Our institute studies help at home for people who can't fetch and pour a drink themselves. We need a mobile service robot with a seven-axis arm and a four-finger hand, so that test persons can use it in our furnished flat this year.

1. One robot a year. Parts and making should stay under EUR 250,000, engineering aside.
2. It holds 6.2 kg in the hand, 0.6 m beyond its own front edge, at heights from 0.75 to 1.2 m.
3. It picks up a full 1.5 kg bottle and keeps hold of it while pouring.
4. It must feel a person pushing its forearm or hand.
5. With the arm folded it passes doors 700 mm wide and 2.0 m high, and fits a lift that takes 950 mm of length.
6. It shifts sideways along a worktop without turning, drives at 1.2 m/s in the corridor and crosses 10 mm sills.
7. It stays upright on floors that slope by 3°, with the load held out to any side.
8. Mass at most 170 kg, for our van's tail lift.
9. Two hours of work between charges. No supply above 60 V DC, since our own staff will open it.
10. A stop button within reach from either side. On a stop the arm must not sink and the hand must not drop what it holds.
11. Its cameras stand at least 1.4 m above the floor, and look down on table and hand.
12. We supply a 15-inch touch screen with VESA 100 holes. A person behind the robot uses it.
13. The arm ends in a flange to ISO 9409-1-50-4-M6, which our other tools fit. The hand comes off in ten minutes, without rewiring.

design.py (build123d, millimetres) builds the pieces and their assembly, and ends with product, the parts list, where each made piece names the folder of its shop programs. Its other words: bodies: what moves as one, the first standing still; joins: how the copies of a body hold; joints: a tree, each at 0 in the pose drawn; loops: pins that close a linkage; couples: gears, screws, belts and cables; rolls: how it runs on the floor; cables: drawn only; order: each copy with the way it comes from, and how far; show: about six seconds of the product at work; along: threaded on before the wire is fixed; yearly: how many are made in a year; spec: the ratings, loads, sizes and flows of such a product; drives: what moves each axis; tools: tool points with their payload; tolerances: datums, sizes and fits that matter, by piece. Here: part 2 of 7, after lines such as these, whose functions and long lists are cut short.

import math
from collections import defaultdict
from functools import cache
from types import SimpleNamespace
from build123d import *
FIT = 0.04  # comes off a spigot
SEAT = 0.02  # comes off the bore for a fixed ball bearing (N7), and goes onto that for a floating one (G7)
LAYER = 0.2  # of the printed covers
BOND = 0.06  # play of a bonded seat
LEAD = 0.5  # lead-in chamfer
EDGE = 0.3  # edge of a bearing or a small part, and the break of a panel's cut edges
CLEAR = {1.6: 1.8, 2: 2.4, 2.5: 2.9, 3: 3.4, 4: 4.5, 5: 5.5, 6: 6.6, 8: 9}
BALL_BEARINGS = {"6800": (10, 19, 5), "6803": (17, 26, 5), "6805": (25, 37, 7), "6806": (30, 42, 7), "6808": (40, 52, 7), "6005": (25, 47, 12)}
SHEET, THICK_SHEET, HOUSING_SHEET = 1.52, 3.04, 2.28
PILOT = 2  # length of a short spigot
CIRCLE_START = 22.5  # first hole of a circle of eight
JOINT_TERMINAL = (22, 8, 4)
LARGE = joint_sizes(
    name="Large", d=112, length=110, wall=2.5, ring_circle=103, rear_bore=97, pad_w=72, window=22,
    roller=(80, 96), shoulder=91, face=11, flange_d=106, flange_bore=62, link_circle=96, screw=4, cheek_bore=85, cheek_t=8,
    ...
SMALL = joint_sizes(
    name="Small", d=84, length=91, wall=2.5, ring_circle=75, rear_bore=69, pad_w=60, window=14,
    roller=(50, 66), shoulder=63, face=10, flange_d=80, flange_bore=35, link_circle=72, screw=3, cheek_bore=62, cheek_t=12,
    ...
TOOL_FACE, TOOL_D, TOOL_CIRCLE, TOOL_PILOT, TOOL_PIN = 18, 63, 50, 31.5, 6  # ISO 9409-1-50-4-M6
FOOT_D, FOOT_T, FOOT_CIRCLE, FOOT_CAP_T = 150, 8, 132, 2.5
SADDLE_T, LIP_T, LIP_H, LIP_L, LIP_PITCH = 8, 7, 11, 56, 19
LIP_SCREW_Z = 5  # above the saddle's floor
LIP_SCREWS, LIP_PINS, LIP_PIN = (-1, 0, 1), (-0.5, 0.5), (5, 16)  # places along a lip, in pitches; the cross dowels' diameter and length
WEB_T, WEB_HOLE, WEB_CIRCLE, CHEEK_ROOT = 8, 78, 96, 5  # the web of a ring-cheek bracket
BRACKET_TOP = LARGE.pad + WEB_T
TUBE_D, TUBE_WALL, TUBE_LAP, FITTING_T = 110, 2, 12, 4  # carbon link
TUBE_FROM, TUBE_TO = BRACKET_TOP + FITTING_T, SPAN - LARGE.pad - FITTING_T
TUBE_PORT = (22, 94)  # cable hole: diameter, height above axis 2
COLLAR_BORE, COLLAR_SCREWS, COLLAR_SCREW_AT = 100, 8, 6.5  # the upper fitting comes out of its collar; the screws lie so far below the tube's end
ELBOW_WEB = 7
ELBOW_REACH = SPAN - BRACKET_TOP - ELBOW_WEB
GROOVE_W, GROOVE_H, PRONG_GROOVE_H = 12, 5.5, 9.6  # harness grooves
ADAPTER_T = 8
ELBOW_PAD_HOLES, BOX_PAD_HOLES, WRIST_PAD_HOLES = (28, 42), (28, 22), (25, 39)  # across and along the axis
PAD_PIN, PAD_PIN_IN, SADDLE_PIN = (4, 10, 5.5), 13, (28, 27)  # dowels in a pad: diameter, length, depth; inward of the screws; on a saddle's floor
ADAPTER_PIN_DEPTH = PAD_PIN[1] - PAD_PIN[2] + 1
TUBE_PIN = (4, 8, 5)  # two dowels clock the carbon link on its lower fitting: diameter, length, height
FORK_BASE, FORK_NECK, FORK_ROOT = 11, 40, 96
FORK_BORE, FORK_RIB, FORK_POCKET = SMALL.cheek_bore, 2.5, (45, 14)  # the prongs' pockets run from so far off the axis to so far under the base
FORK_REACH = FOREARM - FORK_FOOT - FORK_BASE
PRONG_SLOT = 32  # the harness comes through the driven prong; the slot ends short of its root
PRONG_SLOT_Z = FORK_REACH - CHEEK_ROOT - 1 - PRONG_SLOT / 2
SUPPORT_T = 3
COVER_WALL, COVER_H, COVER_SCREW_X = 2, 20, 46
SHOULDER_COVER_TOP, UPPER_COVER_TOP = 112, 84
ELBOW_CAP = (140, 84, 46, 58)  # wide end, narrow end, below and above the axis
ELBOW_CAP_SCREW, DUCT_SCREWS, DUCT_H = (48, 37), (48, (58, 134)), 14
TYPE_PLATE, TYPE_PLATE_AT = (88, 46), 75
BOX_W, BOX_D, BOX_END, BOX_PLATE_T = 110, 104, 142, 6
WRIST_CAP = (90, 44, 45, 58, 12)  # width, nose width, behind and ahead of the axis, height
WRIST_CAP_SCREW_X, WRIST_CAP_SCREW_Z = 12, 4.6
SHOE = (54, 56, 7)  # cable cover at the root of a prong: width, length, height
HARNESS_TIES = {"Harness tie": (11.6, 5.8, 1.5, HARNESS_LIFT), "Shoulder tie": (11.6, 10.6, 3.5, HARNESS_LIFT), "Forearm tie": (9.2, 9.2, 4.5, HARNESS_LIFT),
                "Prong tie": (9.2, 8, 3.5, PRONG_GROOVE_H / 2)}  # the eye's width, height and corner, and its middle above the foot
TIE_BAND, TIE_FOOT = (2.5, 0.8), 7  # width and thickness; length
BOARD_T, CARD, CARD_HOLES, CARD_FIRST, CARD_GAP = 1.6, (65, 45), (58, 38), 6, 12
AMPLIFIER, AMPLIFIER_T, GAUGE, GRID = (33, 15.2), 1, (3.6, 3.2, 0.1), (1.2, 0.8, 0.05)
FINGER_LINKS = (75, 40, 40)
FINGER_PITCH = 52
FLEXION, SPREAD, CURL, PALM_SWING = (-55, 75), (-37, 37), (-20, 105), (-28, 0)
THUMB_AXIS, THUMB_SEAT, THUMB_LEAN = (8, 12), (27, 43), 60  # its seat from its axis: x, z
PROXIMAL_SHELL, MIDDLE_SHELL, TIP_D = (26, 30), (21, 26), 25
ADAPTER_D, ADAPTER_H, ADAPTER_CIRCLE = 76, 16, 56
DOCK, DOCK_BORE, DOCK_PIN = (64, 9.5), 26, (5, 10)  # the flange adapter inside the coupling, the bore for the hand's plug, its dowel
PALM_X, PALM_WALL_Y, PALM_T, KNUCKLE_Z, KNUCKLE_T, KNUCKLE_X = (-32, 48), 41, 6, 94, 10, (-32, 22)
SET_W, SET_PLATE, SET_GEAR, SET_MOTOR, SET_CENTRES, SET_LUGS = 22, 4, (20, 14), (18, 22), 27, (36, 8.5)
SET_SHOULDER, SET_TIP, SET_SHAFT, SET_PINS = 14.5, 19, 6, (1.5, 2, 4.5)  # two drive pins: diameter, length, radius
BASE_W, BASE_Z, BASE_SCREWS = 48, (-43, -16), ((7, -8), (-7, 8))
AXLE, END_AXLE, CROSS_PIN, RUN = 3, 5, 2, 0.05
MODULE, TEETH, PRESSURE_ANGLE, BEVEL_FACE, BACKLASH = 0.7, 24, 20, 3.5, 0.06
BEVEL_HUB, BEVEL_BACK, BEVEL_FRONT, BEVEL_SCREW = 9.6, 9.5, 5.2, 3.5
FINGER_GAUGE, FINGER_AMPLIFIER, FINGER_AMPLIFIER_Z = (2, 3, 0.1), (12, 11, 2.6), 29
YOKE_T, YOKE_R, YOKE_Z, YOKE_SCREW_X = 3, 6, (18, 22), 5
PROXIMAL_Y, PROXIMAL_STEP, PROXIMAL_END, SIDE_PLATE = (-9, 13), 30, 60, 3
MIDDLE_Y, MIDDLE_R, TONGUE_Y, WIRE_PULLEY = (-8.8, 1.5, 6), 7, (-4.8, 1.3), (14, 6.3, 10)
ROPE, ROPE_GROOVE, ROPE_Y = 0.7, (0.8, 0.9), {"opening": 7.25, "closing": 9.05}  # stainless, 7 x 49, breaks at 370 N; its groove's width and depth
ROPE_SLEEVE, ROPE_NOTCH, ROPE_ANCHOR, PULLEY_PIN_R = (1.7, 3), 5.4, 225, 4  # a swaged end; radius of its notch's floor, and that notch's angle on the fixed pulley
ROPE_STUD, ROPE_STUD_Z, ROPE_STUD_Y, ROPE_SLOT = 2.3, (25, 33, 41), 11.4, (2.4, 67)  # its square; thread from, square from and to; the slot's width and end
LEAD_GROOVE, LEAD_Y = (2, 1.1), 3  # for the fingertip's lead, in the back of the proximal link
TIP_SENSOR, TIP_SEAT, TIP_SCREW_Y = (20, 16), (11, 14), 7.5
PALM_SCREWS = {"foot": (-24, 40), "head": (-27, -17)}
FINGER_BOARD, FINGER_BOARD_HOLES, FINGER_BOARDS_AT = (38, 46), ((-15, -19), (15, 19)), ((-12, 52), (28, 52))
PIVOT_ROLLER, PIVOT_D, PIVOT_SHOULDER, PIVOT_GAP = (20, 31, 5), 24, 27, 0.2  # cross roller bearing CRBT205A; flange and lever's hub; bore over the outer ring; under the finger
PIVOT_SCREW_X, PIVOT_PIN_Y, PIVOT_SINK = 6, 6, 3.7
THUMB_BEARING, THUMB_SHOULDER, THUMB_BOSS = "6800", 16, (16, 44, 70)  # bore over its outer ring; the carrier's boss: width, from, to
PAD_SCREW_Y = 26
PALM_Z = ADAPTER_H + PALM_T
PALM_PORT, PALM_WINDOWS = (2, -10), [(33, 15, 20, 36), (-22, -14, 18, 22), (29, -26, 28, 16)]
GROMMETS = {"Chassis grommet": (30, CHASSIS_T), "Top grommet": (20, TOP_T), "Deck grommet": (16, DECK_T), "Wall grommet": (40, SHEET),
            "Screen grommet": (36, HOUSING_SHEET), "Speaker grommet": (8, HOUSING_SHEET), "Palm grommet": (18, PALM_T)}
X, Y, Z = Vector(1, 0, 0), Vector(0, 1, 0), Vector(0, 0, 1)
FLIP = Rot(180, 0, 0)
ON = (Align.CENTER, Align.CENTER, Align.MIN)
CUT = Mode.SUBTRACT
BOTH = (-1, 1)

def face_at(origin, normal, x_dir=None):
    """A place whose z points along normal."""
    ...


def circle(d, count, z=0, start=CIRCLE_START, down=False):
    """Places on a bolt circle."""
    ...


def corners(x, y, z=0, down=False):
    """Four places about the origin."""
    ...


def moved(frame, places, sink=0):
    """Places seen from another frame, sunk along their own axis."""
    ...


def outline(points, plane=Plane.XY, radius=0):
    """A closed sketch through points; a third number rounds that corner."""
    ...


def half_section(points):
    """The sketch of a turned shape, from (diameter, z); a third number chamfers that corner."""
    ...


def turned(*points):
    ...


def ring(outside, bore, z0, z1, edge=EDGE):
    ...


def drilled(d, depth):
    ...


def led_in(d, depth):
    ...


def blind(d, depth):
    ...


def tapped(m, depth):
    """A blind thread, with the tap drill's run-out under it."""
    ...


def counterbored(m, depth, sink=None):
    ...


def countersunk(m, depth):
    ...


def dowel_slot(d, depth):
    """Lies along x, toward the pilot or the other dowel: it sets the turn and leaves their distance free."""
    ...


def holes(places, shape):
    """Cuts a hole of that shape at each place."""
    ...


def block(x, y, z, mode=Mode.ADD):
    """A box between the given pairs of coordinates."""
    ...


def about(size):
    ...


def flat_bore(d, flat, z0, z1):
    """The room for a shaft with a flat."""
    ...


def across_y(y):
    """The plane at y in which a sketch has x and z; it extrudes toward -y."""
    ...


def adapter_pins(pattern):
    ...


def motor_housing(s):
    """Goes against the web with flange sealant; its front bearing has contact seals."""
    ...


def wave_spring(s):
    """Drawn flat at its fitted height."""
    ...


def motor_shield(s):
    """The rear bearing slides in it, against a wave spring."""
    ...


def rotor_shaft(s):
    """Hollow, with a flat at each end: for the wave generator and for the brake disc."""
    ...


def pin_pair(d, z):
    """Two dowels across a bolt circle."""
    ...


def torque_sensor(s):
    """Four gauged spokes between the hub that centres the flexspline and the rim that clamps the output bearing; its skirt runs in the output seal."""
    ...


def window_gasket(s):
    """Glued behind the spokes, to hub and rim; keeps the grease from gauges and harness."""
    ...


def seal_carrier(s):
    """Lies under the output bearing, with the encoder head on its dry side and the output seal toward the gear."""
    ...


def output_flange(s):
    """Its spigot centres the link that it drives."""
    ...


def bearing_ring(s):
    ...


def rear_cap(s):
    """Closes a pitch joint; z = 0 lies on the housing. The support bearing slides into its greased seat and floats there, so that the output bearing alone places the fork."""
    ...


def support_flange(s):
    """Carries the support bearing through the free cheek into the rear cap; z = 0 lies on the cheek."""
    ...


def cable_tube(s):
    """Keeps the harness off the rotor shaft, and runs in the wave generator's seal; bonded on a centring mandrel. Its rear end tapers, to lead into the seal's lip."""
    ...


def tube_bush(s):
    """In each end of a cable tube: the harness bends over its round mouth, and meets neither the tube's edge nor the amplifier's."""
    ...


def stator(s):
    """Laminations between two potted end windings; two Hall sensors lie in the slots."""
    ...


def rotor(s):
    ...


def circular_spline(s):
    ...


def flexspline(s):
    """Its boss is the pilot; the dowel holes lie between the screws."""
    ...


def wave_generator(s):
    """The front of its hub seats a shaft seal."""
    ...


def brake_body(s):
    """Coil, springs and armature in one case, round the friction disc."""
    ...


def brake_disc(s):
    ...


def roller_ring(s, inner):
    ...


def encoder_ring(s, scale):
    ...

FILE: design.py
@cache
def make_large_brake_disc():
    return brake_disc(LARGE)


@cache
def make_large_cross_roller_inner_ring():
    return roller_ring(LARGE, True)


@cache
def make_large_cross_roller_outer_ring():
    return roller_ring(LARGE, False)


@cache
def make_large_encoder_head():
    return encoder_ring(LARGE, False)


@cache
def make_large_encoder_scale():
    return encoder_ring(LARGE, True)


@cache
def make_small_motor_housing():
    return motor_housing(SMALL)


@cache
def make_small_motor_shield():
    return motor_shield(SMALL)


@cache
def make_small_rotor_shaft():
    return rotor_shaft(SMALL)


@cache
def make_small_torque_sensor():
    return torque_sensor(SMALL)


@cache
def make_small_seal_carrier():
    return seal_carrier(SMALL)


@cache
def make_small_window_gasket():
    return window_gasket(SMALL)


@cache
def make_small_output_flange():
    return output_flange(SMALL)


@cache
def make_small_bearing_ring():
    return bearing_ring(SMALL)


@cache
def make_small_rear_cap():
    return rear_cap(SMALL)


@cache
def make_small_support_flange():
    return support_flange(SMALL)


@cache
def make_small_cable_tube():
    return cable_tube(SMALL)


@cache
def make_small_tube_bush():
    return tube_bush(SMALL)


@cache
def make_small_wave_spring():
    return wave_spring(SMALL)


@cache
def make_small_stator():
    return stator(SMALL)


@cache
def make_small_rotor():
    return rotor(SMALL)


@cache
def make_small_circular_spline():
    return circular_spline(SMALL)


@cache
def make_small_flexspline():
    return flexspline(SMALL)


@cache
def make_small_wave_generator():
    return wave_generator(SMALL)


@cache
def make_small_brake():
    return brake_body(SMALL)


@cache
def make_small_brake_disc():
    return brake_disc(SMALL)


@cache
def make_small_cross_roller_inner_ring():
    return roller_ring(SMALL, True)


@cache
def make_small_cross_roller_outer_ring():
    return roller_ring(SMALL, False)


@cache
def make_small_encoder_head():
    return encoder_ring(SMALL, False)


@cache
def make_small_encoder_scale():
    return encoder_ring(SMALL, True)


@cache
def make_strain_gauge():
    """Two grids at 45 degrees to x, one each way, which read shear."""
    with BuildPart() as part:
        Box(*GAUGE, align=ON)
        with Locations(*(Pos(0, side * GAUGE[1] / 4, GAUGE[2]) * Rot(0, 0, side * 45) for side in BOTH)):
            Box(*GRID, align=ON)
    return part.part


@cache
def make_joint_terminal():
    """The joint's cable is soldered to its tags while the housing is still open, and potted; that cable has its plugs at the boards."""
    with BuildPart() as part:
        Box(*JOINT_TERMINAL, align=ON)
        fillet(edges().filter_by(Axis.Z), 2)
    return part.part


@cache
def make_harness_tie(name):
    """A cable tie, drawn tight round the harness, in a mount that is glued on. The harness runs along x."""
    (width, height, corner, middle), (band, t) = HARNESS_TIES[name], TIE_BAND
    with BuildPart() as part:
        block(about(TIE_FOOT), about(width), (0, min(1.5, middle - height / 2)))
        block(about(band + 2), about(width / 2), (0, middle - height / 2))
        with BuildSketch(Plane.YZ):
            with Locations((0, middle)):
                RectangleRounded(width + 2 * t, height + 2 * t, corner + t)
                RectangleRounded(width, height, corner, mode=CUT)
        extrude(amount=band / 2, both=True)
    return part.part


@cache
def make_foot_cap():
    """Closes joint 1 under the deck; z = 0 lies on the housing."""
    s = LARGE
    with BuildPart() as part:
        revolve(half_section([(40, 1, LEAD), (s.rear_bore - FIT, 1, EDGE), (s.rear_bore - FIT, 0), (s.d, 0, EDGE), (s.d, -FOOT_CAP_T, EDGE), (40, -FOOT_CAP_T, LEAD)]), Axis.Z)
        holes(circle(s.ring_circle, 4, -FOOT_CAP_T, down=True), countersunk(3, FOOT_CAP_T))
    return part.part


# ================================================================ the links of the arm
def saddle_lips(floor):
    """Two lips on a floor of that thickness at z = 0, which take a housing's pad between them; a dowel places it along them.
    Screws clamp the pad, and two cross dowels in each lip carry the joint's torque."""
    holes([Pos(*SADDLE_PIN)], drilled(PAD_PIN[0], floor))
    for side in BOTH:
        inner, outer = side * (LARGE.pad_w / 2 + FIT), side * (LARGE.pad_w / 2 + LIP_T)
        extrude(outline([(inner, 0), (outer, 0), (outer, LIP_H), (inner + side * LEAD, LIP_H), (inner, LIP_H - LEAD)], Plane.XZ), LIP_L / 2, both=True)
    holes(on_lips(LIP_SCREWS), drilled(CLEAR[5], LIP_T))
    holes(on_lips(LIP_PINS), drilled(LIP_PIN[0], LIP_T))


def on_lips(steps):
    return [face_at((side * (LARGE.pad_w / 2 + LIP_T), k * LIP_PITCH, LIP_SCREW_Z), side * X) for side in BOTH for k in steps]


SADDLE_PINS = moved(Rot(0, 0, CIRCLE_START), pin_pair(LARGE.link_circle, 0))


@cache
def make_shoulder_saddle():
    """Link 1: from the output of joint 1 to the housing of joint 2."""
    s, recess = LARGE, PILOT + 0.2 - SADDLE_T
    with BuildPart() as part:
        revolve(half_section([(s.flange_bore - 8, 0), (s.d, 0), (s.d, -SADDLE_T, LEAD), (s.cheek_bore, -SADDLE_T, LEAD),
                              (s.cheek_bore, recess), (s.flange_bore - 8, recess, LEAD)]), Axis.Z)
        saddle_lips(SADDLE_T)
        holes(circle(s.link_circle, 8, start=0), counterbored(s.screw, SADDLE_T))
        holes(SADDLE_PINS, drilled(s.dowel, SADDLE_T))
    return part.part


def collar_screws(top, d=TUBE_D):
    """Round the upper end of the carbon link, which lies at z = top."""
    return [Rot(0, 0, CIRCLE_START + k * 360 / COLLAR_SCREWS) * face_at((d / 2, 0, top - COLLAR_SCREW_AT), X) for k in range(COLLAR_SCREWS)]


@cache
def make_upper_fitting():
    """Carries joint 3. It lifts out of the link collar with that joint on it, which opens the whole tube over the boards and their plugs."""
    seat, bore, end = COLLAR_BORE - FIT, COLLAR_BORE - 11, -FITTING_T - TUBE_LAP
    with BuildPart() as part:
        revolve(half_section([(CARD[1], 0), (TUBE_D, 0), (TUBE_D, -FITTING_T), (seat, -FITTING_T), (seat, end, LEAD), (bore, end), (bore, -FITTING_T - 1), (CARD[1], -FITTING_T - 1)]), Axis.Z)
        with BuildSketch():
            RectangleRounded(CARD[1] + 3, CARD[0] + 4, 5)
        extrude(amount=-FITTING_T - 1, mode=CUT)
        saddle_lips(FITTING_T + 1)
        holes(collar_screws(-FITTING_T, COLLAR_BORE), drilled(4, 7))
    return part.part


@cache
def make_link_collar():
    """Bonded into the upper end of the carbon link; the screws' countersinks end in it."""
    with BuildPart() as part:
        add(ring(TUBE_D - 2 * TUBE_WALL - 2 * BOND, COLLAR_BORE, TUBE_TO - TUBE_LAP - 1, TUBE_TO, LEAD))
        holes(collar_screws(TUBE_TO), countersunk(4, 7))
    return part.part


def tube_pins(foot):
    """At the lower end of the carbon link, which lies at z = foot."""
    return [face_at((side * TUBE_D / 2, 0, foot + TUBE_PIN[2]), side * X) for side in BOTH]


@cache
def make_lower_fitting():
    """Bonded into the carbon link; its floor carries the boards of joints 2 and 3."""
    seat, bore, top = TUBE_D - 2 * TUBE_WALL - 2 * BOND, WEB_CIRCLE - 8, FITTING_T + TUBE_LAP - 2
    with BuildPart() as part:
        revolve(half_section([(40, -PILOT), (WEB_HOLE - FIT, -PILOT, LEAD), (WEB_HOLE - FIT, 0), (TUBE_D, 0), (TUBE_D, FITTING_T), (seat, FITTING_T),
                              (seat, top, LEAD), (bore, top, LEAD), (bore, FITTING_T), (40, FITTING_T)]), Axis.Z)
        holes(circle(WEB_CIRCLE, 8, down=True), tapped(4, 9.5))
        holes(card_places(FITTING_T), drilled(3, FITTING_T + PILOT))
        holes(tube_pins(FITTING_T), blind(TUBE_PIN[0], TUBE_PIN[1] + 0.5))
    return part.part


@cache
def make_carbon_link():
    with BuildPart() as part:
        with BuildSketch(Plane.XY.offset(TUBE_FROM)):
            Circle(TUBE_D / 2)
            Circle(TUBE_D / 2 - TUBE_WALL, mode=CUT)
        extrude(amount=TUBE_TO - TUBE_FROM)
        holes([face_at((0, TUBE_D / 2, TUBE_PORT[1]), Y)], drilled(TUBE_PORT[0], 6))
        holes(collar_screws(TUBE_TO), countersunk(4, 7))
        holes(tube_pins(TUBE_FROM), drilled(TUBE_PIN[0], 6))
    return part.part


@cache
def make_link_grommet():
    """Bent to the carbon link's wall, with a lip on each side."""
    hole, height = TUBE_PORT
    wall, lips = (TUBE_D - 2 * TUBE_WALL, TUBE_D), (TUBE_D - 2 * TUBE_WALL - 2, TUBE_D + 3)
    with BuildPart() as part:
        for d, (bore, outside), mode in (hole * 1.12, lips, Mode.ADD), (hole * 1.2, wall, CUT), (hole * 1.03, wall, Mode.ADD):
            with BuildPart(mode=mode):
                with BuildSketch(across_y(TUBE_D)):
                    with Locations((0, height)):
                        Circle(d / 2)
                        Circle((hole - 3) / 2, mode=CUT)
                extrude(amount=TUBE_D)
                add(ring(outside, bore, TUBE_FROM, TUBE_TO), mode=Mode.INTERSECT)
    return part.part


def cheek(s, side):
    """The outer face of a bracket's cheek: the driven one at +y. Its x points to the web."""
    return face_at((0, side * (s.inside / 2 + s.cheek_t), 0), side * Y, Z)


def on_cheek(s, side, points):
    return [face_at((x, side * (s.inside / 2 + s.cheek_t), z), side * Y) for x, z in points]


def ring_cheeks(s, shape, reach, pockets=(), sink=None):
    """Two ring cheeks about the y axis and the web that joins them at z = reach; pockets lighten their outer faces.
    Their bores are bored in line: one takes the output flange's spigot, the other the support flange."""
    half = s.inside / 2 + s.cheek_t
    extrude(shape, half, both=True)
    extrude(outline([(-s.inside / 2, -s.d), (s.inside / 2, -s.d), (s.inside / 2, reach, CHEEK_ROOT), (-s.inside / 2, reach, CHEEK_ROOT)], Plane.YZ), s.d, both=True, mode=CUT)
    holes([cheek(s, side) for side in BOTH], led_in(s.cheek_bore, s.cheek_t + CHEEK_ROOT))
    holes(moved(cheek(s, 1), circle(s.link_circle, 8)), counterbored(s.screw, s.cheek_t, sink))
    holes(moved(cheek(s, 1), pin_pair(s.link_circle, 0)), drilled(s.dowel, s.cheek_t))
    holes(moved(cheek(s, -1), circle(s.link_circle, 4)), drilled(s.screw, s.cheek_t))
    for points in pockets:
        for y in half, 2 - s.inside / 2 - 4:
            extrude(outline(points, across_y(y), 2.5), s.cheek_t - 2, mode=CUT)


def cheek_shape(s, top):
    with BuildSketch(Plane.XZ) as sketch:
        Circle(s.d / 2)
        Rectangle(s.d, top, align=(Align.CENTER, Align.MIN))
    return sketch.sketch


COVER_SCREWS = [(side * COVER_SCREW_X, LARGE.pad + WEB_T / 2) for side in BOTH]


@cache
def make_ring_bracket():
    """On the outputs of joints 2 and 3."""
    s, edge, web = LARGE, LARGE.d / 2 - 2.5, LARGE.pad - 2
    with BuildPart() as part:
        ring_cheeks(s, cheek_shape(s, BRACKET_TOP), s.pad, [[(side * edge, 22), (side * edge, web), (side * 20, web)] for side in BOTH])
        holes([Pos(0, 0, BRACKET_TOP)], led_in(WEB_HOLE, WEB_T))
        holes(circle(WEB_CIRCLE, 8, s.pad, down=True), countersunk(4, WEB_T))
        holes(on_cheek(s, 1, COVER_SCREWS) + on_cheek(s, -1, COVER_SCREWS), tapped(3, 7))
    return part.part


ELBOW_CAP_SCREWS = [(side * ELBOW_CAP_SCREW[0], ELBOW_CAP_SCREW[1]) for side in BOTH]
DUCT_POINTS = [(side * DUCT_SCREWS[0], z) for side in BOTH for z in DUCT_SCREWS[1]]


@cache
def make_elbow_fork():
    """Link 3: cheeks so long that the box behind the elbow swings between them."""
    s, top, edge = LARGE, ELBOW_REACH + ELBOW_WEB, DUCT_SCREWS[0] - 6
    low, high = s.d / 2, ELBOW_REACH - 4
    mid, half = (low + high) / 2 - 8, s.inside / 2 + s.cheek_t
    truss = [[(-edge + 5, low), (edge - 5, low), (0, mid - 3)]]
    for side in BOTH:
        truss += [[(side * (edge + 9), low + 2), (side * (edge + 9), high - 16), (side * 4, mid + 2)], [(side * 10, mid + 12), (side * (edge + 2), high), (side * 10, high)]]
    with BuildPart() as part:
        ring_cheeks(s, cheek_shape(s, top), ELBOW_REACH, truss)
        holes([Pos(0, 0, top)], drilled(WEB_HOLE, ELBOW_WEB))
        holes(circle(WEB_CIRCLE, 8, top), drilled(4, ELBOW_WEB))
        block((-s.d, 0), about(GROOVE_W), (top - GROOVE_H, top), CUT)
        block(about(GROOVE_W), (0, half), (top - GROOVE_H, top), CUT)
        with BuildSketch(across_y(half)):
            with Locations((0, top)):
                SlotOverall(64, GROOVE_W, rotation=90)
        extrude(amount=s.cheek_t + CHEEK_ROOT + 1, mode=CUT)  # the harness slot goes through cheek and root
        for side in BOTH:
            holes(on_cheek(s, side, ELBOW_CAP_SCREWS + DUCT_POINTS), drilled(3, s.cheek_t))
    return part.part


SHOE_SCREWS = [(side * (SHOE[0] / 2 - 9), FORK_REACH - 8) for side in BOTH]


@cache
def make_forearm_fork():
    """Link 5: two pocketed prongs round an open window, with a harness groove in the driven one."""
    s, top, half = SMALL, FORK_REACH + FORK_BASE, SMALL.inside / 2 + SMALL.cheek_t
    root = s.link_circle + 10
    with BuildSketch(Plane.XZ) as prong:
        Circle(s.d / 2)
        Polygon((-FORK_NECK / 2, 0), (FORK_NECK / 2, 0), (FORK_NECK / 2, FORK_ROOT), (root / 2, FORK_REACH), (root / 2, top),
                (-root / 2, top), (-root / 2, FORK_REACH), (-FORK_NECK / 2, FORK_ROOT), align=None)
        fillet([v for v in prong.vertices() if abs(abs(v.X) - FORK_NECK / 2) < 0.01], 12)
    inner, outer, low, high = GROOVE_W / 2 + FORK_RIB, FORK_NECK / 2 - FORK_RIB, FORK_POCKET[0], FORK_REACH - FORK_POCKET[1]
    flare = (root - FORK_NECK) / 2 * (high - FORK_ROOT - FORK_RIB) / (FORK_REACH - FORK_ROOT)
    pockets = [[(side * inner, low), (side * outer, low), (side * outer, FORK_ROOT + FORK_RIB), (side * (outer + flare), high), (side * inner, high)] for side in BOTH]
    with BuildPart() as part:
        ring_cheeks(s, prong.sketch, FORK_REACH, pockets, sink=5)
        with BuildSketch(across_y(-s.inside / 2 - 2)):
            with Locations((0, (low + high) / 2)):
                RectangleRounded(GROOVE_W, high - low, 2.5)
        extrude(amount=s.cheek_t - 2, mode=CUT)
        holes([Pos(0, 0, top)], led_in(FORK_BORE, FORK_BASE))
        holes(circle(s.link_circle, 8, FORK_REACH, down=True), countersunk(s.screw, FORK_BASE))
        holes(pin_pair(s.link_circle, top), drilled(s.dowel, FORK_BASE))
        with BuildSketch(across_y(half)):
            Rectangle(GROOVE_W, PRONG_SLOT_Z, align=(Align.CENTER, Align.MIN))
        extrude(amount=PRONG_GROOVE_H, mode=CUT)
        with BuildSketch(across_y(half)):
            with Locations((0, PRONG_SLOT_Z)):
                SlotOverall(PRONG_SLOT, GROOVE_W, rotation=90)
        extrude(amount=s.cheek_t, mode=CUT)
        for side in BOTH:
            holes(on_cheek(s, side, SHOE_SCREWS), tapped(3, 7))
    return part.part


def roll_adapter(pattern, m, width, length):
    """Joins a pad to the rear of a roll joint; z = 0 lies on the pad. One dowel stands in a hole, the other in a slot."""
    in_hole, in_slot = (Vector(point) for point in adapter_pins(pattern))
    with BuildPart() as part:
        with BuildSketch():
            Circle(SMALL.d / 2)
            RectangleRounded(width, length, 5)
            fillet([v for v in vertices() if abs(abs(v.X) - width / 2) < 0.01 and abs(v.Y) < length / 2 - 6], 8)
        extrude(amount=ADAPTER_T)
        with BuildSketch(Plane.XY.offset(ADAPTER_T)):
            Circle((SMALL.rear_bore - FIT) / 2)
        extrude(amount=1.5)
        chamfer(faces().sort_by(Axis.Z)[-1].edges(), LEAD)
        holes([Pos(0, 0, ADAPTER_T + 1.5)], drilled(SMALL.rear_bore - 6, ADAPTER_T + 1.5))
        holes(circle(SMALL.ring_circle, 8, down=True), countersunk(3, ADAPTER_T))
        holes(corners(*pattern, ADAPTER_T), drilled(CLEAR[m], ADAPTER_T))
        holes([face_at(in_hole, -Z)], blind(PAD_PIN[0], ADAPTER_PIN_DEPTH))
        holes([face_at(in_slot, -Z, in_hole - in_slot)], dowel_slot(PAD_PIN[0], ADAPTER_PIN_DEPTH))
    return part.part


@cache
def make_forearm_adapter():
    return roll_adapter(ELBOW_PAD_HOLES, 5, LARGE.pad_w, 2 * ELBOW_PAD_HOLES[1] + 12)


WRIST_ADAPTER_L = 2 * WRIST_PAD_HOLES[1] + 14


def wrist_cap_holes(side):
    return [face_at((k * WRIST_CAP_SCREW_X / 2, side * WRIST_ADAPTER_L / 2, WRIST_CAP_SCREW_Z), side * Y) for k in BOTH]


@cache
def make_wrist_adapter():
    with BuildPart() as part:
        add(roll_adapter(WRIST_PAD_HOLES, 4, SMALL.pad_w, WRIST_ADAPTER_L))
        holes(wrist_cap_holes(1) + wrist_cap_holes(-1), tapped(3, 6.5))
    return part.part


def card_places(z=0):
    return corners(CARD_HOLES[0] / 2, CARD_HOLES[1] / 2, z)


BOX_STACKS = [Rot(0, 0, turn) * Pos(0, (CARD[1] + 2) / 2) for turn in (180, 0)]
BOX_INSIDE = BOX_W - 2 * COVER_WALL - 0.6, BOX_D - 2 * COVER_WALL - 0.6
BOX_SCREWS = [face_at((x, side * BOX_INSIDE[1] / 2, BOX_PLATE_T / 2), side * Y) for x in (-16, 16) for side in BOTH]


@cache
def make_box_plate():
    """On the rear pad of joint 4: carries and cools the boards of joints 4 to 7."""
    with BuildPart() as part:
        with BuildSketch():
            RectangleRounded(*BOX_INSIDE, 5)
            RectangleRounded(40, 76, 7, mode=CUT)
        extrude(amount=BOX_PLATE_T)
        holes(corners(*BOX_PAD_HOLES, BOX_PLATE_T), countersunk(4, BOX_PLATE_T))
        for stack in BOX_STACKS:
            holes(moved(stack, card_places(BOX_PLATE_T)), drilled(3, BOX_PLATE_T))
        holes(BOX_SCREWS, tapped(3, 6.5))
    return part.part


# ---------------------------------------------------------------- covers; z = 0 lies on the cheek, y runs along the link
def cover_bosses(points, height):
    """A boss for each screw, which is sunk to 4 above the cheek."""
    with Locations(*points):
        Cylinder(4.8, height, align=ON)
    holes([Pos(x, y, height) for x, y in points], turned((0, 1), (6.4, 1), (6.4, 4 - height), (3.6, 4 - height), (3.6, -height), (0, -height)))


def joint_cover_body(top, inset):
    """Round about the axis; past the web it slopes in toward the link."""
    r, step = LARGE.d / 2 + 1 - inset, LARGE.inside / 2 + LARGE.cheek_t - LARGE.d / 2 - 1 + inset
    with BuildPart() as part:
        with BuildSketch(Plane.XY.offset(-step)):
            Circle(r)
            Rectangle(2 * r, top - inset, align=(Align.CENTER, Align.MIN))
        extrude(amount=step + COVER_H - inset)
        side = [(-2 * r, -step), (top - inset, -step), (top - inset, -4), (BRACKET_TOP + 4 - inset / 2, COVER_H - inset), (-2 * r, COVER_H - inset)]
        extrude(outline(side, Plane.YZ), r + 1, both=True, mode=Mode.INTERSECT)
        crown = faces().sort_by(Axis.Z)[-1]
        slope = faces().filter_by(lambda f: f.normal_at().Y > 0.1 and f.normal_at().Z > 0.1)[0]
        fillet([e for f in (crown, slope) for e in f.edges() if abs(e.center().X) > 1 or e.center().Y < 0], 7 - inset)
    return part.part


def joint_cover(top):
    with BuildPart() as part:
        add(joint_cover_body(top, 0))
        add(joint_cover_body(top, COVER_WALL), mode=CUT)
        block(about(2 * LARGE.d), (-LARGE.d, BRACKET_TOP + 0.5), (-COVER_H, 0), CUT)
        cover_bosses(COVER_SCREWS, COVER_H)
    return part.part


@cache
def make_shoulder_cover():
    return joint_cover(SHOULDER_COVER_TOP)


@cache
def make_upper_arm_cover():
    return joint_cover(UPPER_COVER_TOP)


def tray(points, height, edge):
    """A shallow cover over an outline, open below."""
    with BuildPart() as part:
        extrude(outline(points), height)
        chamfer(faces().sort_by(Axis.Z)[-1].edges(), edge)
        offset(amount=-COVER_WALL, openings=faces().sort_by(Axis.Z)[0], kind=Kind.INTERSECTION)
    return part.part


SUPPORT_ROOM = about(60), (0, LARGE.d / 2), (0, SUPPORT_T + 3)  # for the support flange and its screws


@cache
def make_elbow_cap():
    wide, narrow, below, above = ELBOW_CAP
    with BuildPart() as part:
        add(tray([(-wide / 2, below, 6), (-LARGE.d / 2 - 3, -16, 30), (-narrow / 2, -above, 22), (narrow / 2, -above, 22), (LARGE.d / 2 + 3, -16, 30), (wide / 2, below, 6)], COVER_H, 3))
        cover_bosses(ELBOW_CAP_SCREWS, COVER_H)
        block(about(GROOVE_W + 6), (below - 4, below + 1), (0, DUCT_H - 3), CUT)
        block(*SUPPORT_ROOM, CUT)
    return part.part


@cache
def make_elbow_duct():
    """Covers the harness on its way up link 3."""
    half, low, high = LARGE.d / 2, ELBOW_CAP[2] + 0.5, ELBOW_REACH + ELBOW_WEB - 0.5
    with BuildPart() as part:
        add(tray([(-half, low, 5), (half, low, 5), (half, high, 5), (-half, high, 5)], DUCT_H, 2))
        cover_bosses(DUCT_POINTS, DUCT_H)
        block(about(GROOVE_W + 6), (low - 1, low + 4), (0, DUCT_H - 3), CUT)
        block(*SUPPORT_ROOM, CUT)
    return part.part


@cache
def make_type_plate():
    with BuildPart() as part:
        with BuildSketch():
            RectangleRounded(*TYPE_PLATE, 2)
        extrude(amount=SHEET)
    return part.part


@cache
def make_elbow_box():
    """z = 0 lies on the rear pad of joint 4."""
    end, skirt = BOX_END - LARGE.pad, -24
    with BuildPart() as part:
        side = [(-BOX_W / 2, skirt), (BOX_W / 2, skirt), (BOX_W / 2, end - 8, 6), (BOX_W / 2 - 21, end, 6), (21 - BOX_W / 2, end, 6), (-BOX_W / 2, end - 8, 6)]
        extrude(outline(side, Plane.XZ), BOX_D / 2, both=True)
        offset(amount=-COVER_WALL, openings=faces().sort_by(Axis.Z)[0], kind=Kind.INTERSECTION)
        block(about(LARGE.pad_w + 4), about(2 * BOX_D), (skirt, 0), CUT)
        holes([face_at((0, BOX_D, -LARGE.pad), Y)], drilled(LARGE.d + 5, 2 * BOX_D))
        for place in BOX_SCREWS:
            with Locations(place):
                Cylinder(2.9, 1, align=ON)
        holes(moved(Pos(), BOX_SCREWS, -COVER_WALL - 0.3), drilled(3.6, COVER_WALL + 0.3))
        with BuildSketch(Plane.XY.offset(end)):  # vents
            with GridLocations(8, 44, 7, 2):
                SlotOverall(34, 2.5, rotation=90)
        extrude(amount=-COVER_WALL, mode=CUT)
    return part.part


WRIST_CAP_LEG = LAYER * round((SMALL.inside / 2 + SMALL.cheek_t + 1 - WRIST_ADAPTER_L / 2) / LAYER)  # from the cap's rim down to the adapter, in whole printed layers


@cache
def make_wrist_cap():
    """Turns with link 6 and stands clear over the prong; y points to the hand."""
    wide, nose, behind, ahead, height = WRIST_CAP
    points = [(k * WRIST_CAP_SCREW_X / 2, SMALL.pad + WRIST_CAP_SCREW_Z) for k in BOTH]
    with BuildPart() as part:
        add(tray([(-wide / 2, -behind, 18), (wide / 2, -behind, 18), (wide / 2, 22, 30), (nose / 2, ahead, 6), (-nose / 2, ahead, 6), (-wide / 2, 22, 30)], height, 3))
        with BuildSketch(Plane.XY.offset(height - 1)):
            with Locations(Pos(0, SMALL.pad + ADAPTER_T / 2 + 1.8)):
                RectangleRounded(nose - 12, ADAPTER_T + 3, 2)
        extrude(amount=1 - height - WRIST_CAP_LEG)
        sunk = height + WRIST_CAP_LEG - 4
        holes([Pos(x, y, height) for x, y in points], turned((0, 0), (6.2, 0), (6.2, -sunk), (3.6, -sunk), (3.6, -sunk - 4), (0, -sunk - 4)))
    return part.part


@cache
def make_prong_shoe():
    top = FORK_REACH + FORK_BASE - 1
    with BuildPart() as part:
        add(tray([(-FORK_NECK / 2, top - SHOE[1], 4), (FORK_NECK / 2, top - SHOE[1], 4), (SHOE[0] / 2 + 4, top, 4), (-SHOE[0] / 2 - 4, top, 4)], SHOE[2], 1.5))
        cover_bosses(SHOE_SCREWS, SHOE[2])
    return part.part


# ---------------------------------------------------------------- boards, drawn bare
def card():
    with BuildPart() as part:
        with BuildSketch():
            RectangleRounded(*CARD, 2)
        extrude(amount=BOARD_T)
        holes(card_places(BOARD_T), drilled(3.2, BOARD_T))
    return part.part


@cache
def make_power_converter():
    return card()


@cache
def make_joint_processor():
    return card()


@cache
def make_supply_board():
    return card()


@cache
def make_torque_amplifier():
    with BuildPart() as part:
        with BuildSketch():
            Circle(AMPLIFIER[0] / 2)
            Circle(AMPLIFIER[1] / 2, mode=CUT)
        extrude(amount=AMPLIFIER_T)
    return part.part


# ================================================================ the hand
SET_LUG_PLACES = [Pos(-SET_LUGS[0], side * SET_LUGS[1], 0) * FLIP for side in BOTH]


def drive_pins(z=0):
    return [Pos(side * SET_PINS[2], 0, z) for side in BOTH]


@cache
def make_finger_drive():
    """Motor and strain wave gear side by side on their belt case."""
    with BuildPart() as part:
        with BuildSketch():
            Circle(SET_W / 2)
            Rectangle(SET_LUGS[0] + 3, SET_W, align=(Align.MAX, Align.CENTER))
        extrude(amount=SET_PLATE)
        Cylinder(SET_GEAR[0] / 2, SET_GEAR[1], align=ON)
        with Locations((-SET_CENTRES, 0)):
            Cylinder(SET_MOTOR[0] / 2 - RUN, SET_MOTOR[1], align=ON)
        holes([Pos(0, 0, SET_GEAR[1])], drilled(12 + RUN, 6))
        holes(SET_LUG_PLACES, countersunk(2, SET_PLATE))
    return part.part

@cache
def make_finger_drive_output():
    with BuildPart() as part:
        revolve(half_section([(0, SET_GEAR[1] - 6), (12, SET_GEAR[1] - 6), (12, SET_SHOULDER), (SET_SHAFT - 0.02, SET_SHOULDER), (SET_SHAFT - 0.02, SET_TIP, EDGE), (0, SET_TIP)]), Axis.Z)
        with Locations(*drive_pins(SET_SHOULDER)):
            Cylinder(SET_PINS[0] / 2 - 0.01, SET_PINS[1], align=ON)
        holes([Pos(0, 0, SET_TIP)], drilled(AXLE + RUN, 8))
    return part.part


def tooth_gap(scale):
    """The involute gap between two teeth, on the back cone or so much nearer to the apex."""
    pitch_r, angle = MODULE * TEETH / 2, math.radians(PRESSURE_ANGLE)
    cone = pitch_r * math.sqrt(2)  # from the apex to the heel, and also the pitch radius on the back cone
    base, involute = cone * math.cos(angle), lambda a: math.tan(a) - a

    def flank(r, side):
        half = (math.pi * MODULE + BACKLASH) / 4 / cone + involute(math.acos(min(1, base / r))) - involute(angle)
        return scale * side * r * math.sin(half), scale * (r * math.cos(half) - cone)

    radii = cone - 1.25 * MODULE, base, cone + 0.1, cone + 1.3 * MODULE
    with BuildSketch(Plane((scale * pitch_r, 0, scale * pitch_r), Y, -X - Z)) as sketch:
        with BuildLine():
            for side in BOTH:
                ThreePointArc(*(flank(r, side) for r in radii[1:]))
            Polyline(flank(base, -1), flank(radii[0], -1), flank(radii[0], 1), flank(base, 1))
            Line(flank(radii[3], -1), flank(radii[3], 1))
        make_face()
    return sketch.sketch


def mitre_gear(bore, first_gap):
    """A straight mitre gear with its apex at the origin."""
    heel, lean = MODULE * TEETH / 2, MODULE / math.sqrt(2)
    toe = 1 - BEVEL_FACE / (heel * math.sqrt(2))
    tip, root = Vector(2 * (heel + lean), heel - lean), Vector(2 * (heel - 1.4 * lean), heel + 1.4 * lean)
    with BuildPart() as gap:
        loft([tooth_gap(toe - 0.05), tooth_gap(1.05)], ruled=True)
    with BuildPart() as part:
        revolve(half_section([(bore, BEVEL_FRONT), (BEVEL_HUB, BEVEL_FRONT), (BEVEL_HUB, toe * root.Y), (toe * root.X, toe * root.Y), (toe * tip.X, toe * tip.Y),
                              (tip.X, tip.Y), (2 * (2 * heel - BEVEL_BACK), BEVEL_BACK), (bore, BEVEL_BACK)]), Axis.Z)
        holes(circle(0, TEETH, start=first_gap), gap.part)
    return part.part


@cache
def make_input_bevel():
    with BuildPart() as part:
        add(mitre_gear(SET_SHAFT, 180 / TEETH))
        holes(drive_pins(BEVEL_BACK), drilled(SET_PINS[0], SET_PINS[1] + 0.3))
    return part.part


BEVEL_HOLES = [Pos(side * BEVEL_SCREW, 0, BEVEL_BACK) for side in BOTH]
BEVEL_PINS = moved(Rot(0, 0, 90), BEVEL_HOLES)


@cache
def make_cross_bevel():
    with BuildPart() as part:
        add(mitre_gear(AXLE + RUN, 0))
        holes(BEVEL_HOLES, drilled(1.6, 3.5))
        holes(BEVEL_PINS, drilled(CROSS_PIN + RUN, 3.3))
    return part.part


def drive_place(side):
    """A drive at the base of a finger."""
    return face_at((0, side * BASE_W / 2, 0), -side * Y, Z)


def base_screws(z=BASE_Z[0]):
    return [Pos(x, y, z) * FLIP for x, y in BASE_SCREWS]


def pivot_screws(z):
    return [Pos(side * PIVOT_SCREW_X, 0, z) * FLIP for side in BOTH]


def pivot_pin(z):
    return Pos(0, PIVOT_PIN_Y, z) * FLIP


@cache
def make_finger_base():
    """The three holes near its middle serve the ring finger, on its pivot."""
    half = BASE_W / 2 - SET_PLATE
    with BuildPart() as part:
        block(about(SET_W), (-half, half), BASE_Z)
        holes([face_at((0, half, -SET_CENTRES), Y)], drilled(SET_MOTOR[0], 2 * half))
        for side in BOTH:
            holes(moved(drive_place(side), SET_LUG_PLACES, SET_PLATE), tapped(2, 5))
        holes(base_screws() + pivot_screws(BASE_Z[0]), tapped(3, 5.5))
        holes([pivot_pin(BASE_Z[0])], blind(AXLE, 4.5))
    return part.part


@cache
def make_finger_cross():
    """Runs in the two outputs; the axle of the spread passes through its middle."""
    boss, half, end, pin = 2 * BEVEL_FRONT - 0.2, BASE_W / 2 - SET_TIP - 0.1, 12, AXLE
    with BuildPart() as part:
        revolve(half_section([(0, -end), (pin, -end, EDGE), (pin, -half), (boss, -half, EDGE), (boss, half, EDGE), (pin, half), (pin, end, EDGE), (0, end)]), Axis.Z)
        holes([face_at((boss / 2, 0, 0), X)], drilled(AXLE + 0.03, boss))
    return part.part


YOKE_HALF = BEVEL_BACK + YOKE_T
YOKE_SCREWS = [Pos(side * YOKE_SCREW_X, 0, YOKE_Z[0]) * FLIP for side in BOTH]
YOKE_BEVEL = face_at((0, 0, 0), X, Z)
YOKE_GAUGES = [face_at((i * YOKE_HALF, j * (YOKE_R - 1.5), YOKE_Z[0] - 5), i * X) for i in BOTH for j in BOTH]  # their sum reads flexion, their difference spread
CURL_GAUGES = [face_at((side * MIDDLE_R, sum(MIDDLE_Y[1:]) / 2, 9.5), side * X) for side in BOTH]  # on the middle link's neck
FINGER_AMPLIFIER_AT = face_at((3 - SET_W / 2, 0, FINGER_AMPLIFIER_Z), -X)


@cache
def make_finger_gauge():
    with BuildPart() as part:
        Box(*FINGER_GAUGE, align=ON)
    return part.part


@cache
def make_finger_amplifier():
    with BuildPart() as part:
        with BuildSketch():
            RectangleRounded(*FINGER_AMPLIFIER[:2], 2.2)
        extrude(amount=FINGER_AMPLIFIER[2])
    return part.part


@cache
def make_finger_yoke():
    """Two dowels take the spread's torque from its bevel; its cheeks are the torque sensor of the finger's base."""
    with BuildPart() as part:
        with BuildSketch(Plane.YZ):
            Circle(YOKE_R)
            Rectangle(2 * YOKE_R, YOKE_Z[1], align=(Align.CENTER, Align.MIN))
        extrude(amount=YOKE_HALF, both=True)
        extrude(outline([(-BEVEL_BACK, -10), (BEVEL_BACK, -10), (BEVEL_BACK, YOKE_Z[0], 1.7), (-BEVEL_BACK, YOKE_Z[0], 1.7)], Plane.XZ), YOKE_R, both=True, mode=CUT)
        holes([face_at((YOKE_HALF, 0, 0), X)], drilled(AXLE, 2 * YOKE_HALF))
        holes(moved(YOKE_BEVEL, BEVEL_HOLES, -YOKE_T), drilled(CLEAR[1.6], YOKE_T))
        holes(moved(YOKE_BEVEL, BEVEL_PINS, -YOKE_T), drilled(CROSS_PIN, YOKE_T))
        holes(YOKE_SCREWS, drilled(CLEAR[2.5], YOKE_Z[1] - YOKE_Z[0]))
    return part.part


CURL_DRIVE = face_at((0, PROXIMAL_Y[0] - SET_PLATE, FINGER_LINKS[0]), Y, Z)
ROPE_R = WIRE_PULLEY[0] / 2 - ROPE_GROOVE[1] + ROPE / 2
ROPE_STUD_AT = Pos(-ROPE_R, ROPE_STUD_Y)
END_ANCHOR = -sum(CURL) / 2  # the notch's angle on the end pulley, where neither rope leaves it over the joint's range
END_PIN = face_at((YOKE_R, sum(TONGUE_Y) / 2, 0), X)


@cache
def make_proximal_link():
    """Holds the motor of the middle joint; its side plate reaches on to that joint. A slot guides the rope's stud, and a groove takes the fingertip's lead."""
    near, far = PROXIMAL_Y
    with BuildPart() as part:
        block(about(SET_W), (near, -near), (YOKE_Z[1], PROXIMAL_END))
        with BuildSketch(across_y(far)):
            with Locations((0, (PROXIMAL_STEP + PROXIMAL_END) / 2)):
                Rectangle(SET_W, PROXIMAL_END - PROXIMAL_STEP)
        extrude(amount=far + near)
        with BuildSketch(across_y(far)):
            with Locations((0, FINGER_LINKS[0])):
                Circle(MIDDLE_R)
            Polygon((-SET_W / 2, PROXIMAL_END), (SET_W / 2, PROXIMAL_END), (0, FINGER_LINKS[0]), align=None)
            make_hull()
        extrude(amount=SIDE_PLATE)
        holes([face_at((0, far, FINGER_LINKS[0] - SET_CENTRES), Y)], drilled(SET_MOTOR[0], far - near))
        holes([face_at((0, far, FINGER_LINKS[0]), Y)], drilled(AXLE, SIDE_PLATE))
        holes([face_at((0, far, FINGER_LINKS[0] - PULLEY_PIN_R), Y)], drilled(CROSS_PIN, SIDE_PLATE))
        with BuildSketch(across_y(far)):
            with Locations((-ROPE_R, (YOKE_Z[1] + ROPE_SLOT[1]) / 2)):
                SlotOverall(ROPE_SLOT[1] - YOKE_Z[1], ROPE_SLOT[0], rotation=90)
        extrude(amount=far + near, mode=CUT)
        block((-SET_W / 2, LEAD_GROOVE[1] - SET_W / 2), (LEAD_Y - LEAD_GROOVE[0] / 2, LEAD_Y + LEAD_GROOVE[0] / 2), (FINGER_AMPLIFIER_Z, PROXIMAL_END), CUT)
        holes(moved(CURL_DRIVE, SET_LUG_PLACES, SET_PLATE), tapped(2, 5))
        holes(moved(Pos(), YOKE_SCREWS, YOKE_Z[1] - YOKE_Z[0]), tapped(2.5, 5))
        with BuildSketch(Plane(FINGER_AMPLIFIER_AT)):
            RectangleRounded(FINGER_AMPLIFIER[0] + 0.4, FINGER_AMPLIFIER[1] + 0.4, 2.4)
        extrude(amount=3, mode=CUT)
    return part.part


@cache
def make_middle_link():
    """A hub on the drive's output, and a fork for the end joint."""
    near, hub, far = MIDDLE_Y
    with BuildPart() as part:
        with BuildSketch(across_y(far)):
            with Locations((0, FINGER_LINKS[1] / 2)):
                SlotCenterToCenter(FINGER_LINKS[1], 2 * MIDDLE_R, rotation=90)
        extrude(amount=far - near)
        block(about(3 * MIDDLE_R), (near, hub), (-MIDDLE_R, SET_GEAR[0] / 2 + 3), CUT)
        root, slot = FINGER_LINKS[1] - 10.5, (TONGUE_Y[0] - 0.2, TONGUE_Y[1] + 0.2)
        extrude(outline([(slot[0], root, 2.5), (slot[1], root, 2.5), (slot[1], root + 20), (slot[0], root + 20)], Plane.YZ), MIDDLE_R, both=True, mode=CUT)
        holes([face_at((0, far, 0), Y)], drilled(SET_SHAFT, far - hub))
        holes(moved(face_at((0, far, 0), Y, X), drive_pins()), drilled(SET_PINS[0], far - hub))
        holes([face_at((0, far, FINGER_LINKS[1]), Y)], drilled(END_AXLE, far - near))
    return part.part


TIP_SCREWS = [Pos(0, side * TIP_SCREW_Y, TIP_SEAT[0]) * FLIP for side in BOTH]


@cache
def make_distal_link():
    with BuildPart() as part:
        with BuildSketch(across_y(TONGUE_Y[1])):
            Circle(YOKE_R)
            Rectangle(2 * YOKE_R, TIP_SEAT[0], align=(Align.CENTER, Align.MIN))
        extrude(amount=TONGUE_Y[1] - TONGUE_Y[0])
        block(about(2 * YOKE_R), about(TIP_SENSOR[0]), TIP_SEAT)
        holes([face_at((0, TONGUE_Y[1], 0), Y)], drilled(END_AXLE, TONGUE_Y[1] - TONGUE_Y[0]))
        holes([END_PIN], drilled(CROSS_PIN, 2 * YOKE_R))
        holes(TIP_SCREWS, drilled(CLEAR[2], TIP_SEAT[1] - TIP_SEAT[0]))
    return part.part


PULLEY_W = WIRE_PULLEY[2] - WIRE_PULLEY[1]
WIRE_PULLEY_PIN = Rot(0, 0, 180 - ROPE_ANCHOR) * Pos(PULLEY_PIN_R, 0, PULLEY_W)
END_PULLEY_PIN = Rot(0, 0, 90 - END_ANCHOR) * face_at((END_AXLE / 2, 0, sum(TONGUE_Y) / 2 - WIRE_PULLEY[1]), X)


def pulley_place(z, anchor):
    """On a finger joint's axis, with x toward the notch."""
    return Pos(0, WIRE_PULLEY[1], z) * Rot(0, anchor, 0) * face_at((0, 0, 0), Y, Z)


def rope_pulley(hub):
    """A groove for each rope, and a notch across them that takes their sleeves."""
    d, (width, depth) = WIRE_PULLEY[0], ROPE_GROOVE
    grooves = [(size, y - WIRE_PULLEY[1] + side * width / 2) for y in ROPE_Y.values() for size, side in ((d, -1), (d - 2 * depth, -1), (d - 2 * depth, 1), (d, 1))]
    revolve(half_section([*hub, (d, 0), *grooves, (d, PULLEY_W), (hub[0][0], PULLEY_W)]), Axis.Z)
    block((ROPE_NOTCH, d), about(ROPE_SLEEVE[1] + RUN), (0, PULLEY_W), CUT)


@cache
def make_wire_pulley():
    """Dowelled to the proximal link's side plate."""
    with BuildPart() as part:
        rope_pulley([(AXLE, 0)])
        holes([WIRE_PULLEY_PIN], drilled(CROSS_PIN, PULLEY_W))
    return part.part


@cache
def make_end_pulley():
    """In one piece with the end joint's axle, which is bonded and cross-pinned in the distal link."""
    axle, end = END_AXLE - BOND, MIDDLE_Y[0] - WIRE_PULLEY[1]
    with BuildPart() as part:
        rope_pulley([(0, end), (axle, end, EDGE), (axle, 0)])
        holes([END_PULLEY_PIN], drilled(CROSS_PIN, END_AXLE))
    return part.part


@cache
def make_rope_sleeve():
    with BuildPart() as part:
        Cylinder(ROPE_SLEEVE[0] / 2, ROPE_SLEEVE[1])
    return part.part


@cache
def make_rope_stud():
    """Swaged on the closing rope; its square keeps it from turning with the nut."""
    tip, square, end = ROPE_STUD_Z
    with BuildPart() as part:
        revolve(half_section([(0, tip), (2, tip, EDGE), (2, square), (0, square)]), Axis.Z)
        block(about(ROPE_STUD), about(ROPE_STUD), (square, end))
    return part.part


@cache
def make_rope_nut():
    """ISO 10511, M2: its insert keeps the setting while the rope is slack."""
    with BuildPart() as part:
        with BuildSketch():
            RegularPolygon(2, 6, major_radius=False)
            Circle(1, mode=CUT)
        extrude(amount=1.6)
        add(ring(3.8, 2, 1.6, 2.2, 0.1))
    return part.part


@cache
def make_fingertip_sensor():
    with BuildPart() as part:
        revolve(half_section([(0, TIP_SEAT[1]), (TIP_SENSOR[0], TIP_SEAT[1]), (TIP_SENSOR[0], TIP_SEAT[1] + TIP_SENSOR[1], 1), (0, TIP_SEAT[1] + TIP_SENSOR[1])]), Axis.Z)
        holes(moved(Pos(), TIP_SCREWS, TIP_SEAT[1] - TIP_SEAT[0]), drilled(2, 5))
    return part.part


@cache
def make_fingertip():
    with BuildPart() as part:
        with Locations((0, 0, TIP_SEAT[1] + 0.3)):
            Cylinder(TIP_D / 2, FINGER_LINKS[2] - TIP_SEAT[1] - 0.3, align=ON)
        fillet(edges().sort_by(Axis.Z)[-1], 10)
        with Locations((0, 0, TIP_SEAT[1])):
            Cylinder(TIP_SENSOR[0] / 2 + 0.15, TIP_SENSOR[1] + BOND, align=ON, mode=CUT)
    return part.part


def finger_sleeve(size, start, joint, ear, room):
    """A rounded sleeve whose two sides end in ears about the joint ahead."""
    with BuildSketch(Plane.XZ) as side:
        Polygon((-size[0] / 2, start[0]), (0, start[0]), (size[0] / 2, start[1]), (size[0] / 2, joint - 12), (ear, joint), (-ear, joint), (-size[0] / 2, joint - 4), align=None)
        with Locations((0, joint)):
            Circle(ear)
    with BuildSketch() as section:
        RectangleRounded(*size, 4)
    extrude(section.sketch, joint + ear)
    extrude(side.sketch, size[1], both=True, mode=Mode.INTERSECT)
    block(*room, (0, joint + ear), CUT)


@cache
def make_proximal_shell():
    joint, inside = FINGER_LINKS[0], PROXIMAL_Y[1] + 0.2
    with BuildPart() as part:
        finger_sleeve(PROXIMAL_SHELL, (PROXIMAL_STEP + 1, PROXIMAL_STEP + 1), joint, 11, (about(SET_W + 0.3), (-inside, inside)))
        block((0, 20), (-inside, inside), (PROXIMAL_END - 3, joint + 20), CUT)
        block((-20, 0), (-inside, inside), (joint - 4, joint + 20), CUT)
    return part.part


@cache
def make_middle_shell():
    joint, inside = FINGER_LINKS[1], TIP_SENSOR[0] / 2 + 0.4
    with BuildPart() as part:
        finger_sleeve(MIDDLE_SHELL, (12.3, 15.2), joint, 8.5, (about(2 * MIDDLE_R + 0.3), (-inside, inside)))
        block((0, 20), (-inside, inside), (joint - 16.5, joint + 20), CUT)
        block((-20, 0), (-inside, inside), (joint - 4, joint + 20), CUT)
    return part.part


# ---------------------------------------------------------------- palm
DOCK_PIN_AT = Pos(-TOOL_CIRCLE / 2, 0)


def dock_screws(d):
    """From outside, through the coupling into the flange adapter."""
    return [Rot(0, 0, CIRCLE_START + turn) * face_at((d / 2, 0, DOCK[1] / 2 + 1), X) for turn in range(0, 360, 90)]


@cache
def make_flange_adapter():
    """Fits ISO 9409-1-50-4-M6, and stays on the arm when the hand comes off."""
    d, height = DOCK
    with BuildPart() as part:
        revolve(half_section([(DOCK_BORE, -4, LEAD), (TOOL_PILOT - FIT, -4, LEAD), (TOOL_PILOT - FIT, 0), (d - FIT, 0, EDGE), (d - FIT, height, LEAD), (DOCK_BORE, height, LEAD)]), Axis.Z)
        holes(circle(TOOL_CIRCLE, 4, height, 45), counterbored(6, height))
        holes([Pos(TOOL_CIRCLE / 2, 0, height)], dowel_slot(TOOL_PIN, height))
        holes([DOCK_PIN_AT * Pos(0, 0, height)], drilled(DOCK_PIN[0], height))
        holes(dock_screws(d), tapped(3, 5.5))
    return part.part


@cache
def make_wrist_coupling():
    """A cup over the flange adapter: four screws in its side let the whole hand off."""
    d, height = DOCK
    with BuildPart() as part:
        revolve(half_section([(d, EDGE, LEAD), (ADAPTER_D, EDGE, 1.5), (ADAPTER_D, ADAPTER_H, LEAD), (DOCK_BORE, ADAPTER_H, LEAD), (DOCK_BORE, height, LEAD), (d, height)]), Axis.Z)
        holes([DOCK_PIN_AT * Pos(0, 0, ADAPTER_H)], dowel_slot(DOCK_PIN[0], ADAPTER_H - height))
        holes(palm_screws(ADAPTER_H), drilled(4, ADAPTER_H - height))
        holes(dock_screws(ADAPTER_D), countersunk(3, (ADAPTER_D - d) / 2 + 1))
    return part.part


@cache
def make_wrist_socket():
    """The D of its mouth is the key."""
    with BuildPart() as part:
        add(turned((0, 0), (DOCK_BORE - BOND, 0, LEAD), (DOCK_BORE - BOND, DOCK[1], EDGE), (0, DOCK[1])))
        add(flat_bore(18.3, 7.15, DOCK[1] - 6, DOCK[1]), mode=CUT)
    return part.part


@cache
def make_wrist_plug():
    with BuildPart() as part:
        add(turned((0, DOCK[1]), (DOCK_BORE - BOND, DOCK[1], EDGE), (DOCK_BORE - BOND, ADAPTER_H - 2, EDGE), (0, ADAPTER_H - 2)))
        add(flat_bore(18, 7, DOCK[1] - 5.5, DOCK[1]))
    return part.part


def palm_screws(z):
    return circle(ADAPTER_CIRCLE, 4, z, 69)


def wall_screws(which, z, sides=BOTH):
    return [Pos(x, side * PALM_WALL_Y, z) * (FLIP if which == "foot" else Pos()) for x in PALM_SCREWS[which] for side in sides]


PALM_DRIVE = Pos(*THUMB_AXIS, PALM_Z)


@cache
def make_palm_plate():
    with BuildPart() as part:
        with BuildSketch(Plane.XY.offset(ADAPTER_H)):
            with Locations((sum(PALM_X) / 2 - 2, 0)):
                RectangleRounded(PALM_X[1] - PALM_X[0] + 4, 2 * PALM_WALL_Y + PALM_T + 4, 4)
            with Locations(PALM_PORT):
                Circle(GROMMETS["Palm grommet"][0] / 2, mode=CUT)
            for x, y, *size in PALM_WINDOWS:
                with Locations((x, y)):
                    RectangleRounded(*size, 7, mode=CUT)
        extrude(amount=PALM_T)
        holes(palm_screws(PALM_Z), countersunk(4, PALM_T))
        holes(wall_screws("foot", ADAPTER_H), countersunk(3, PALM_T))
        holes(moved(PALM_DRIVE, [place * FLIP for place in SET_LUG_PLACES]), drilled(2, PALM_T))
    return part.part


def finger_board_place(side, at, lift=0):
    return face_at((at[0], side * (PALM_WALL_Y + PALM_T / 2 + lift), at[1]), side * Y, -side * X)


@cache
def make_palm_wall():
    """Drawn about y = 0; its top front corner is cut back for the rod and the ring finger's lever."""
    back, front = PALM_X
    with BuildPart() as part:
        with BuildSketch(Plane.XZ):
            add(outline([(back, PALM_Z), (front, PALM_Z), (front, 78, 3), (-6, 78, 4), (-14, KNUCKLE_Z), (back, KNUCKLE_Z)]))
            with Locations(*FINGER_BOARDS_AT):
                RectangleRounded(30, 28, 5, mode=CUT)
        extrude(amount=PALM_T / 2, both=True)
        holes([face_at((THUMB_AXIS[0], PALM_T / 2, THUMB_PINS[0]), Y)], drilled(4, PALM_T))  # lets a punch reach the thumb's pin
        holes(wall_screws("foot", PALM_Z, [0]) + wall_screws("head", KNUCKLE_Z, [0]), tapped(3, 5))
        holes([face_at((x + i * FINGER_BOARD_HOLES[1][0], PALM_T / 2, z + j * FINGER_BOARD_HOLES[1][1]), Y) for x, z in FINGER_BOARDS_AT for i in BOTH for j in BOTH], drilled(3, PALM_T))
    return part.part


KNUCKLE_TOP = KNUCKLE_Z + KNUCKLE_T
RING_AXIS = (0, -FINGER_PITCH)
PAD_SCREWS = [face_at((KNUCKLE_X[1], side * PAD_SCREW_Y, KNUCKLE_Z + KNUCKLE_T / 2), X) for side in BOTH]


@cache
def make_knuckle_plate():
    back, front, end = *KNUCKLE_X, FINGER_PITCH + 19
    with BuildPart() as part:
        half = [(front, end, 4), (-16, end, 8), (back, PALM_WALL_Y + 6, 4), (back, PALM_WALL_Y - 6, 3), (-13, PALM_WALL_Y - 13, 6)]
        extrude(outline(half + [(x, -y, r) for x, y, r in reversed(half)], Plane.XY.offset(KNUCKLE_Z)), KNUCKLE_T)
        for at, (_, outside, width), play, shoulder in (RING_AXIS, PIVOT_ROLLER, BOND / 2, PIVOT_SHOULDER), (THUMB_AXIS, BALL_BEARINGS[THUMB_BEARING], -SEAT, THUMB_SHOULDER):
            holes([Pos(*at, KNUCKLE_Z) * FLIP], led_in(outside + play, width))
            holes([Pos(*at, KNUCKLE_TOP)], drilled(shoulder, KNUCKLE_T))
        for y in 0, FINGER_PITCH:
            holes(moved(Pos(0, y), base_screws(KNUCKLE_Z)), counterbored(3, KNUCKLE_T, 5))
        holes(wall_screws("head", KNUCKLE_TOP), counterbored(3, KNUCKLE_T, 4))
        holes(PAD_SCREWS, tapped(3, 7))
        holes([Pos(-2, side * 27, KNUCKLE_TOP) for side in BOTH], drilled(12, KNUCKLE_T))  # for lightness
    return part.part


def cross_hole(width, z, side=1):
    return face_at((0, side * width / 2, z), side * Y)


PIVOT_H = KNUCKLE_T + PIVOT_GAP


@cache
def make_pivot_roller(inner):
    bore, outside, width = PIVOT_ROLLER
    race = (bore + outside) / 2 - 0.8
    with BuildPart() as part:
        add(ring(race - 0.3, bore, 0, width, 0.15) if inner else ring(outside, race + 0.3, 0, width, 0.15))
    return part.part
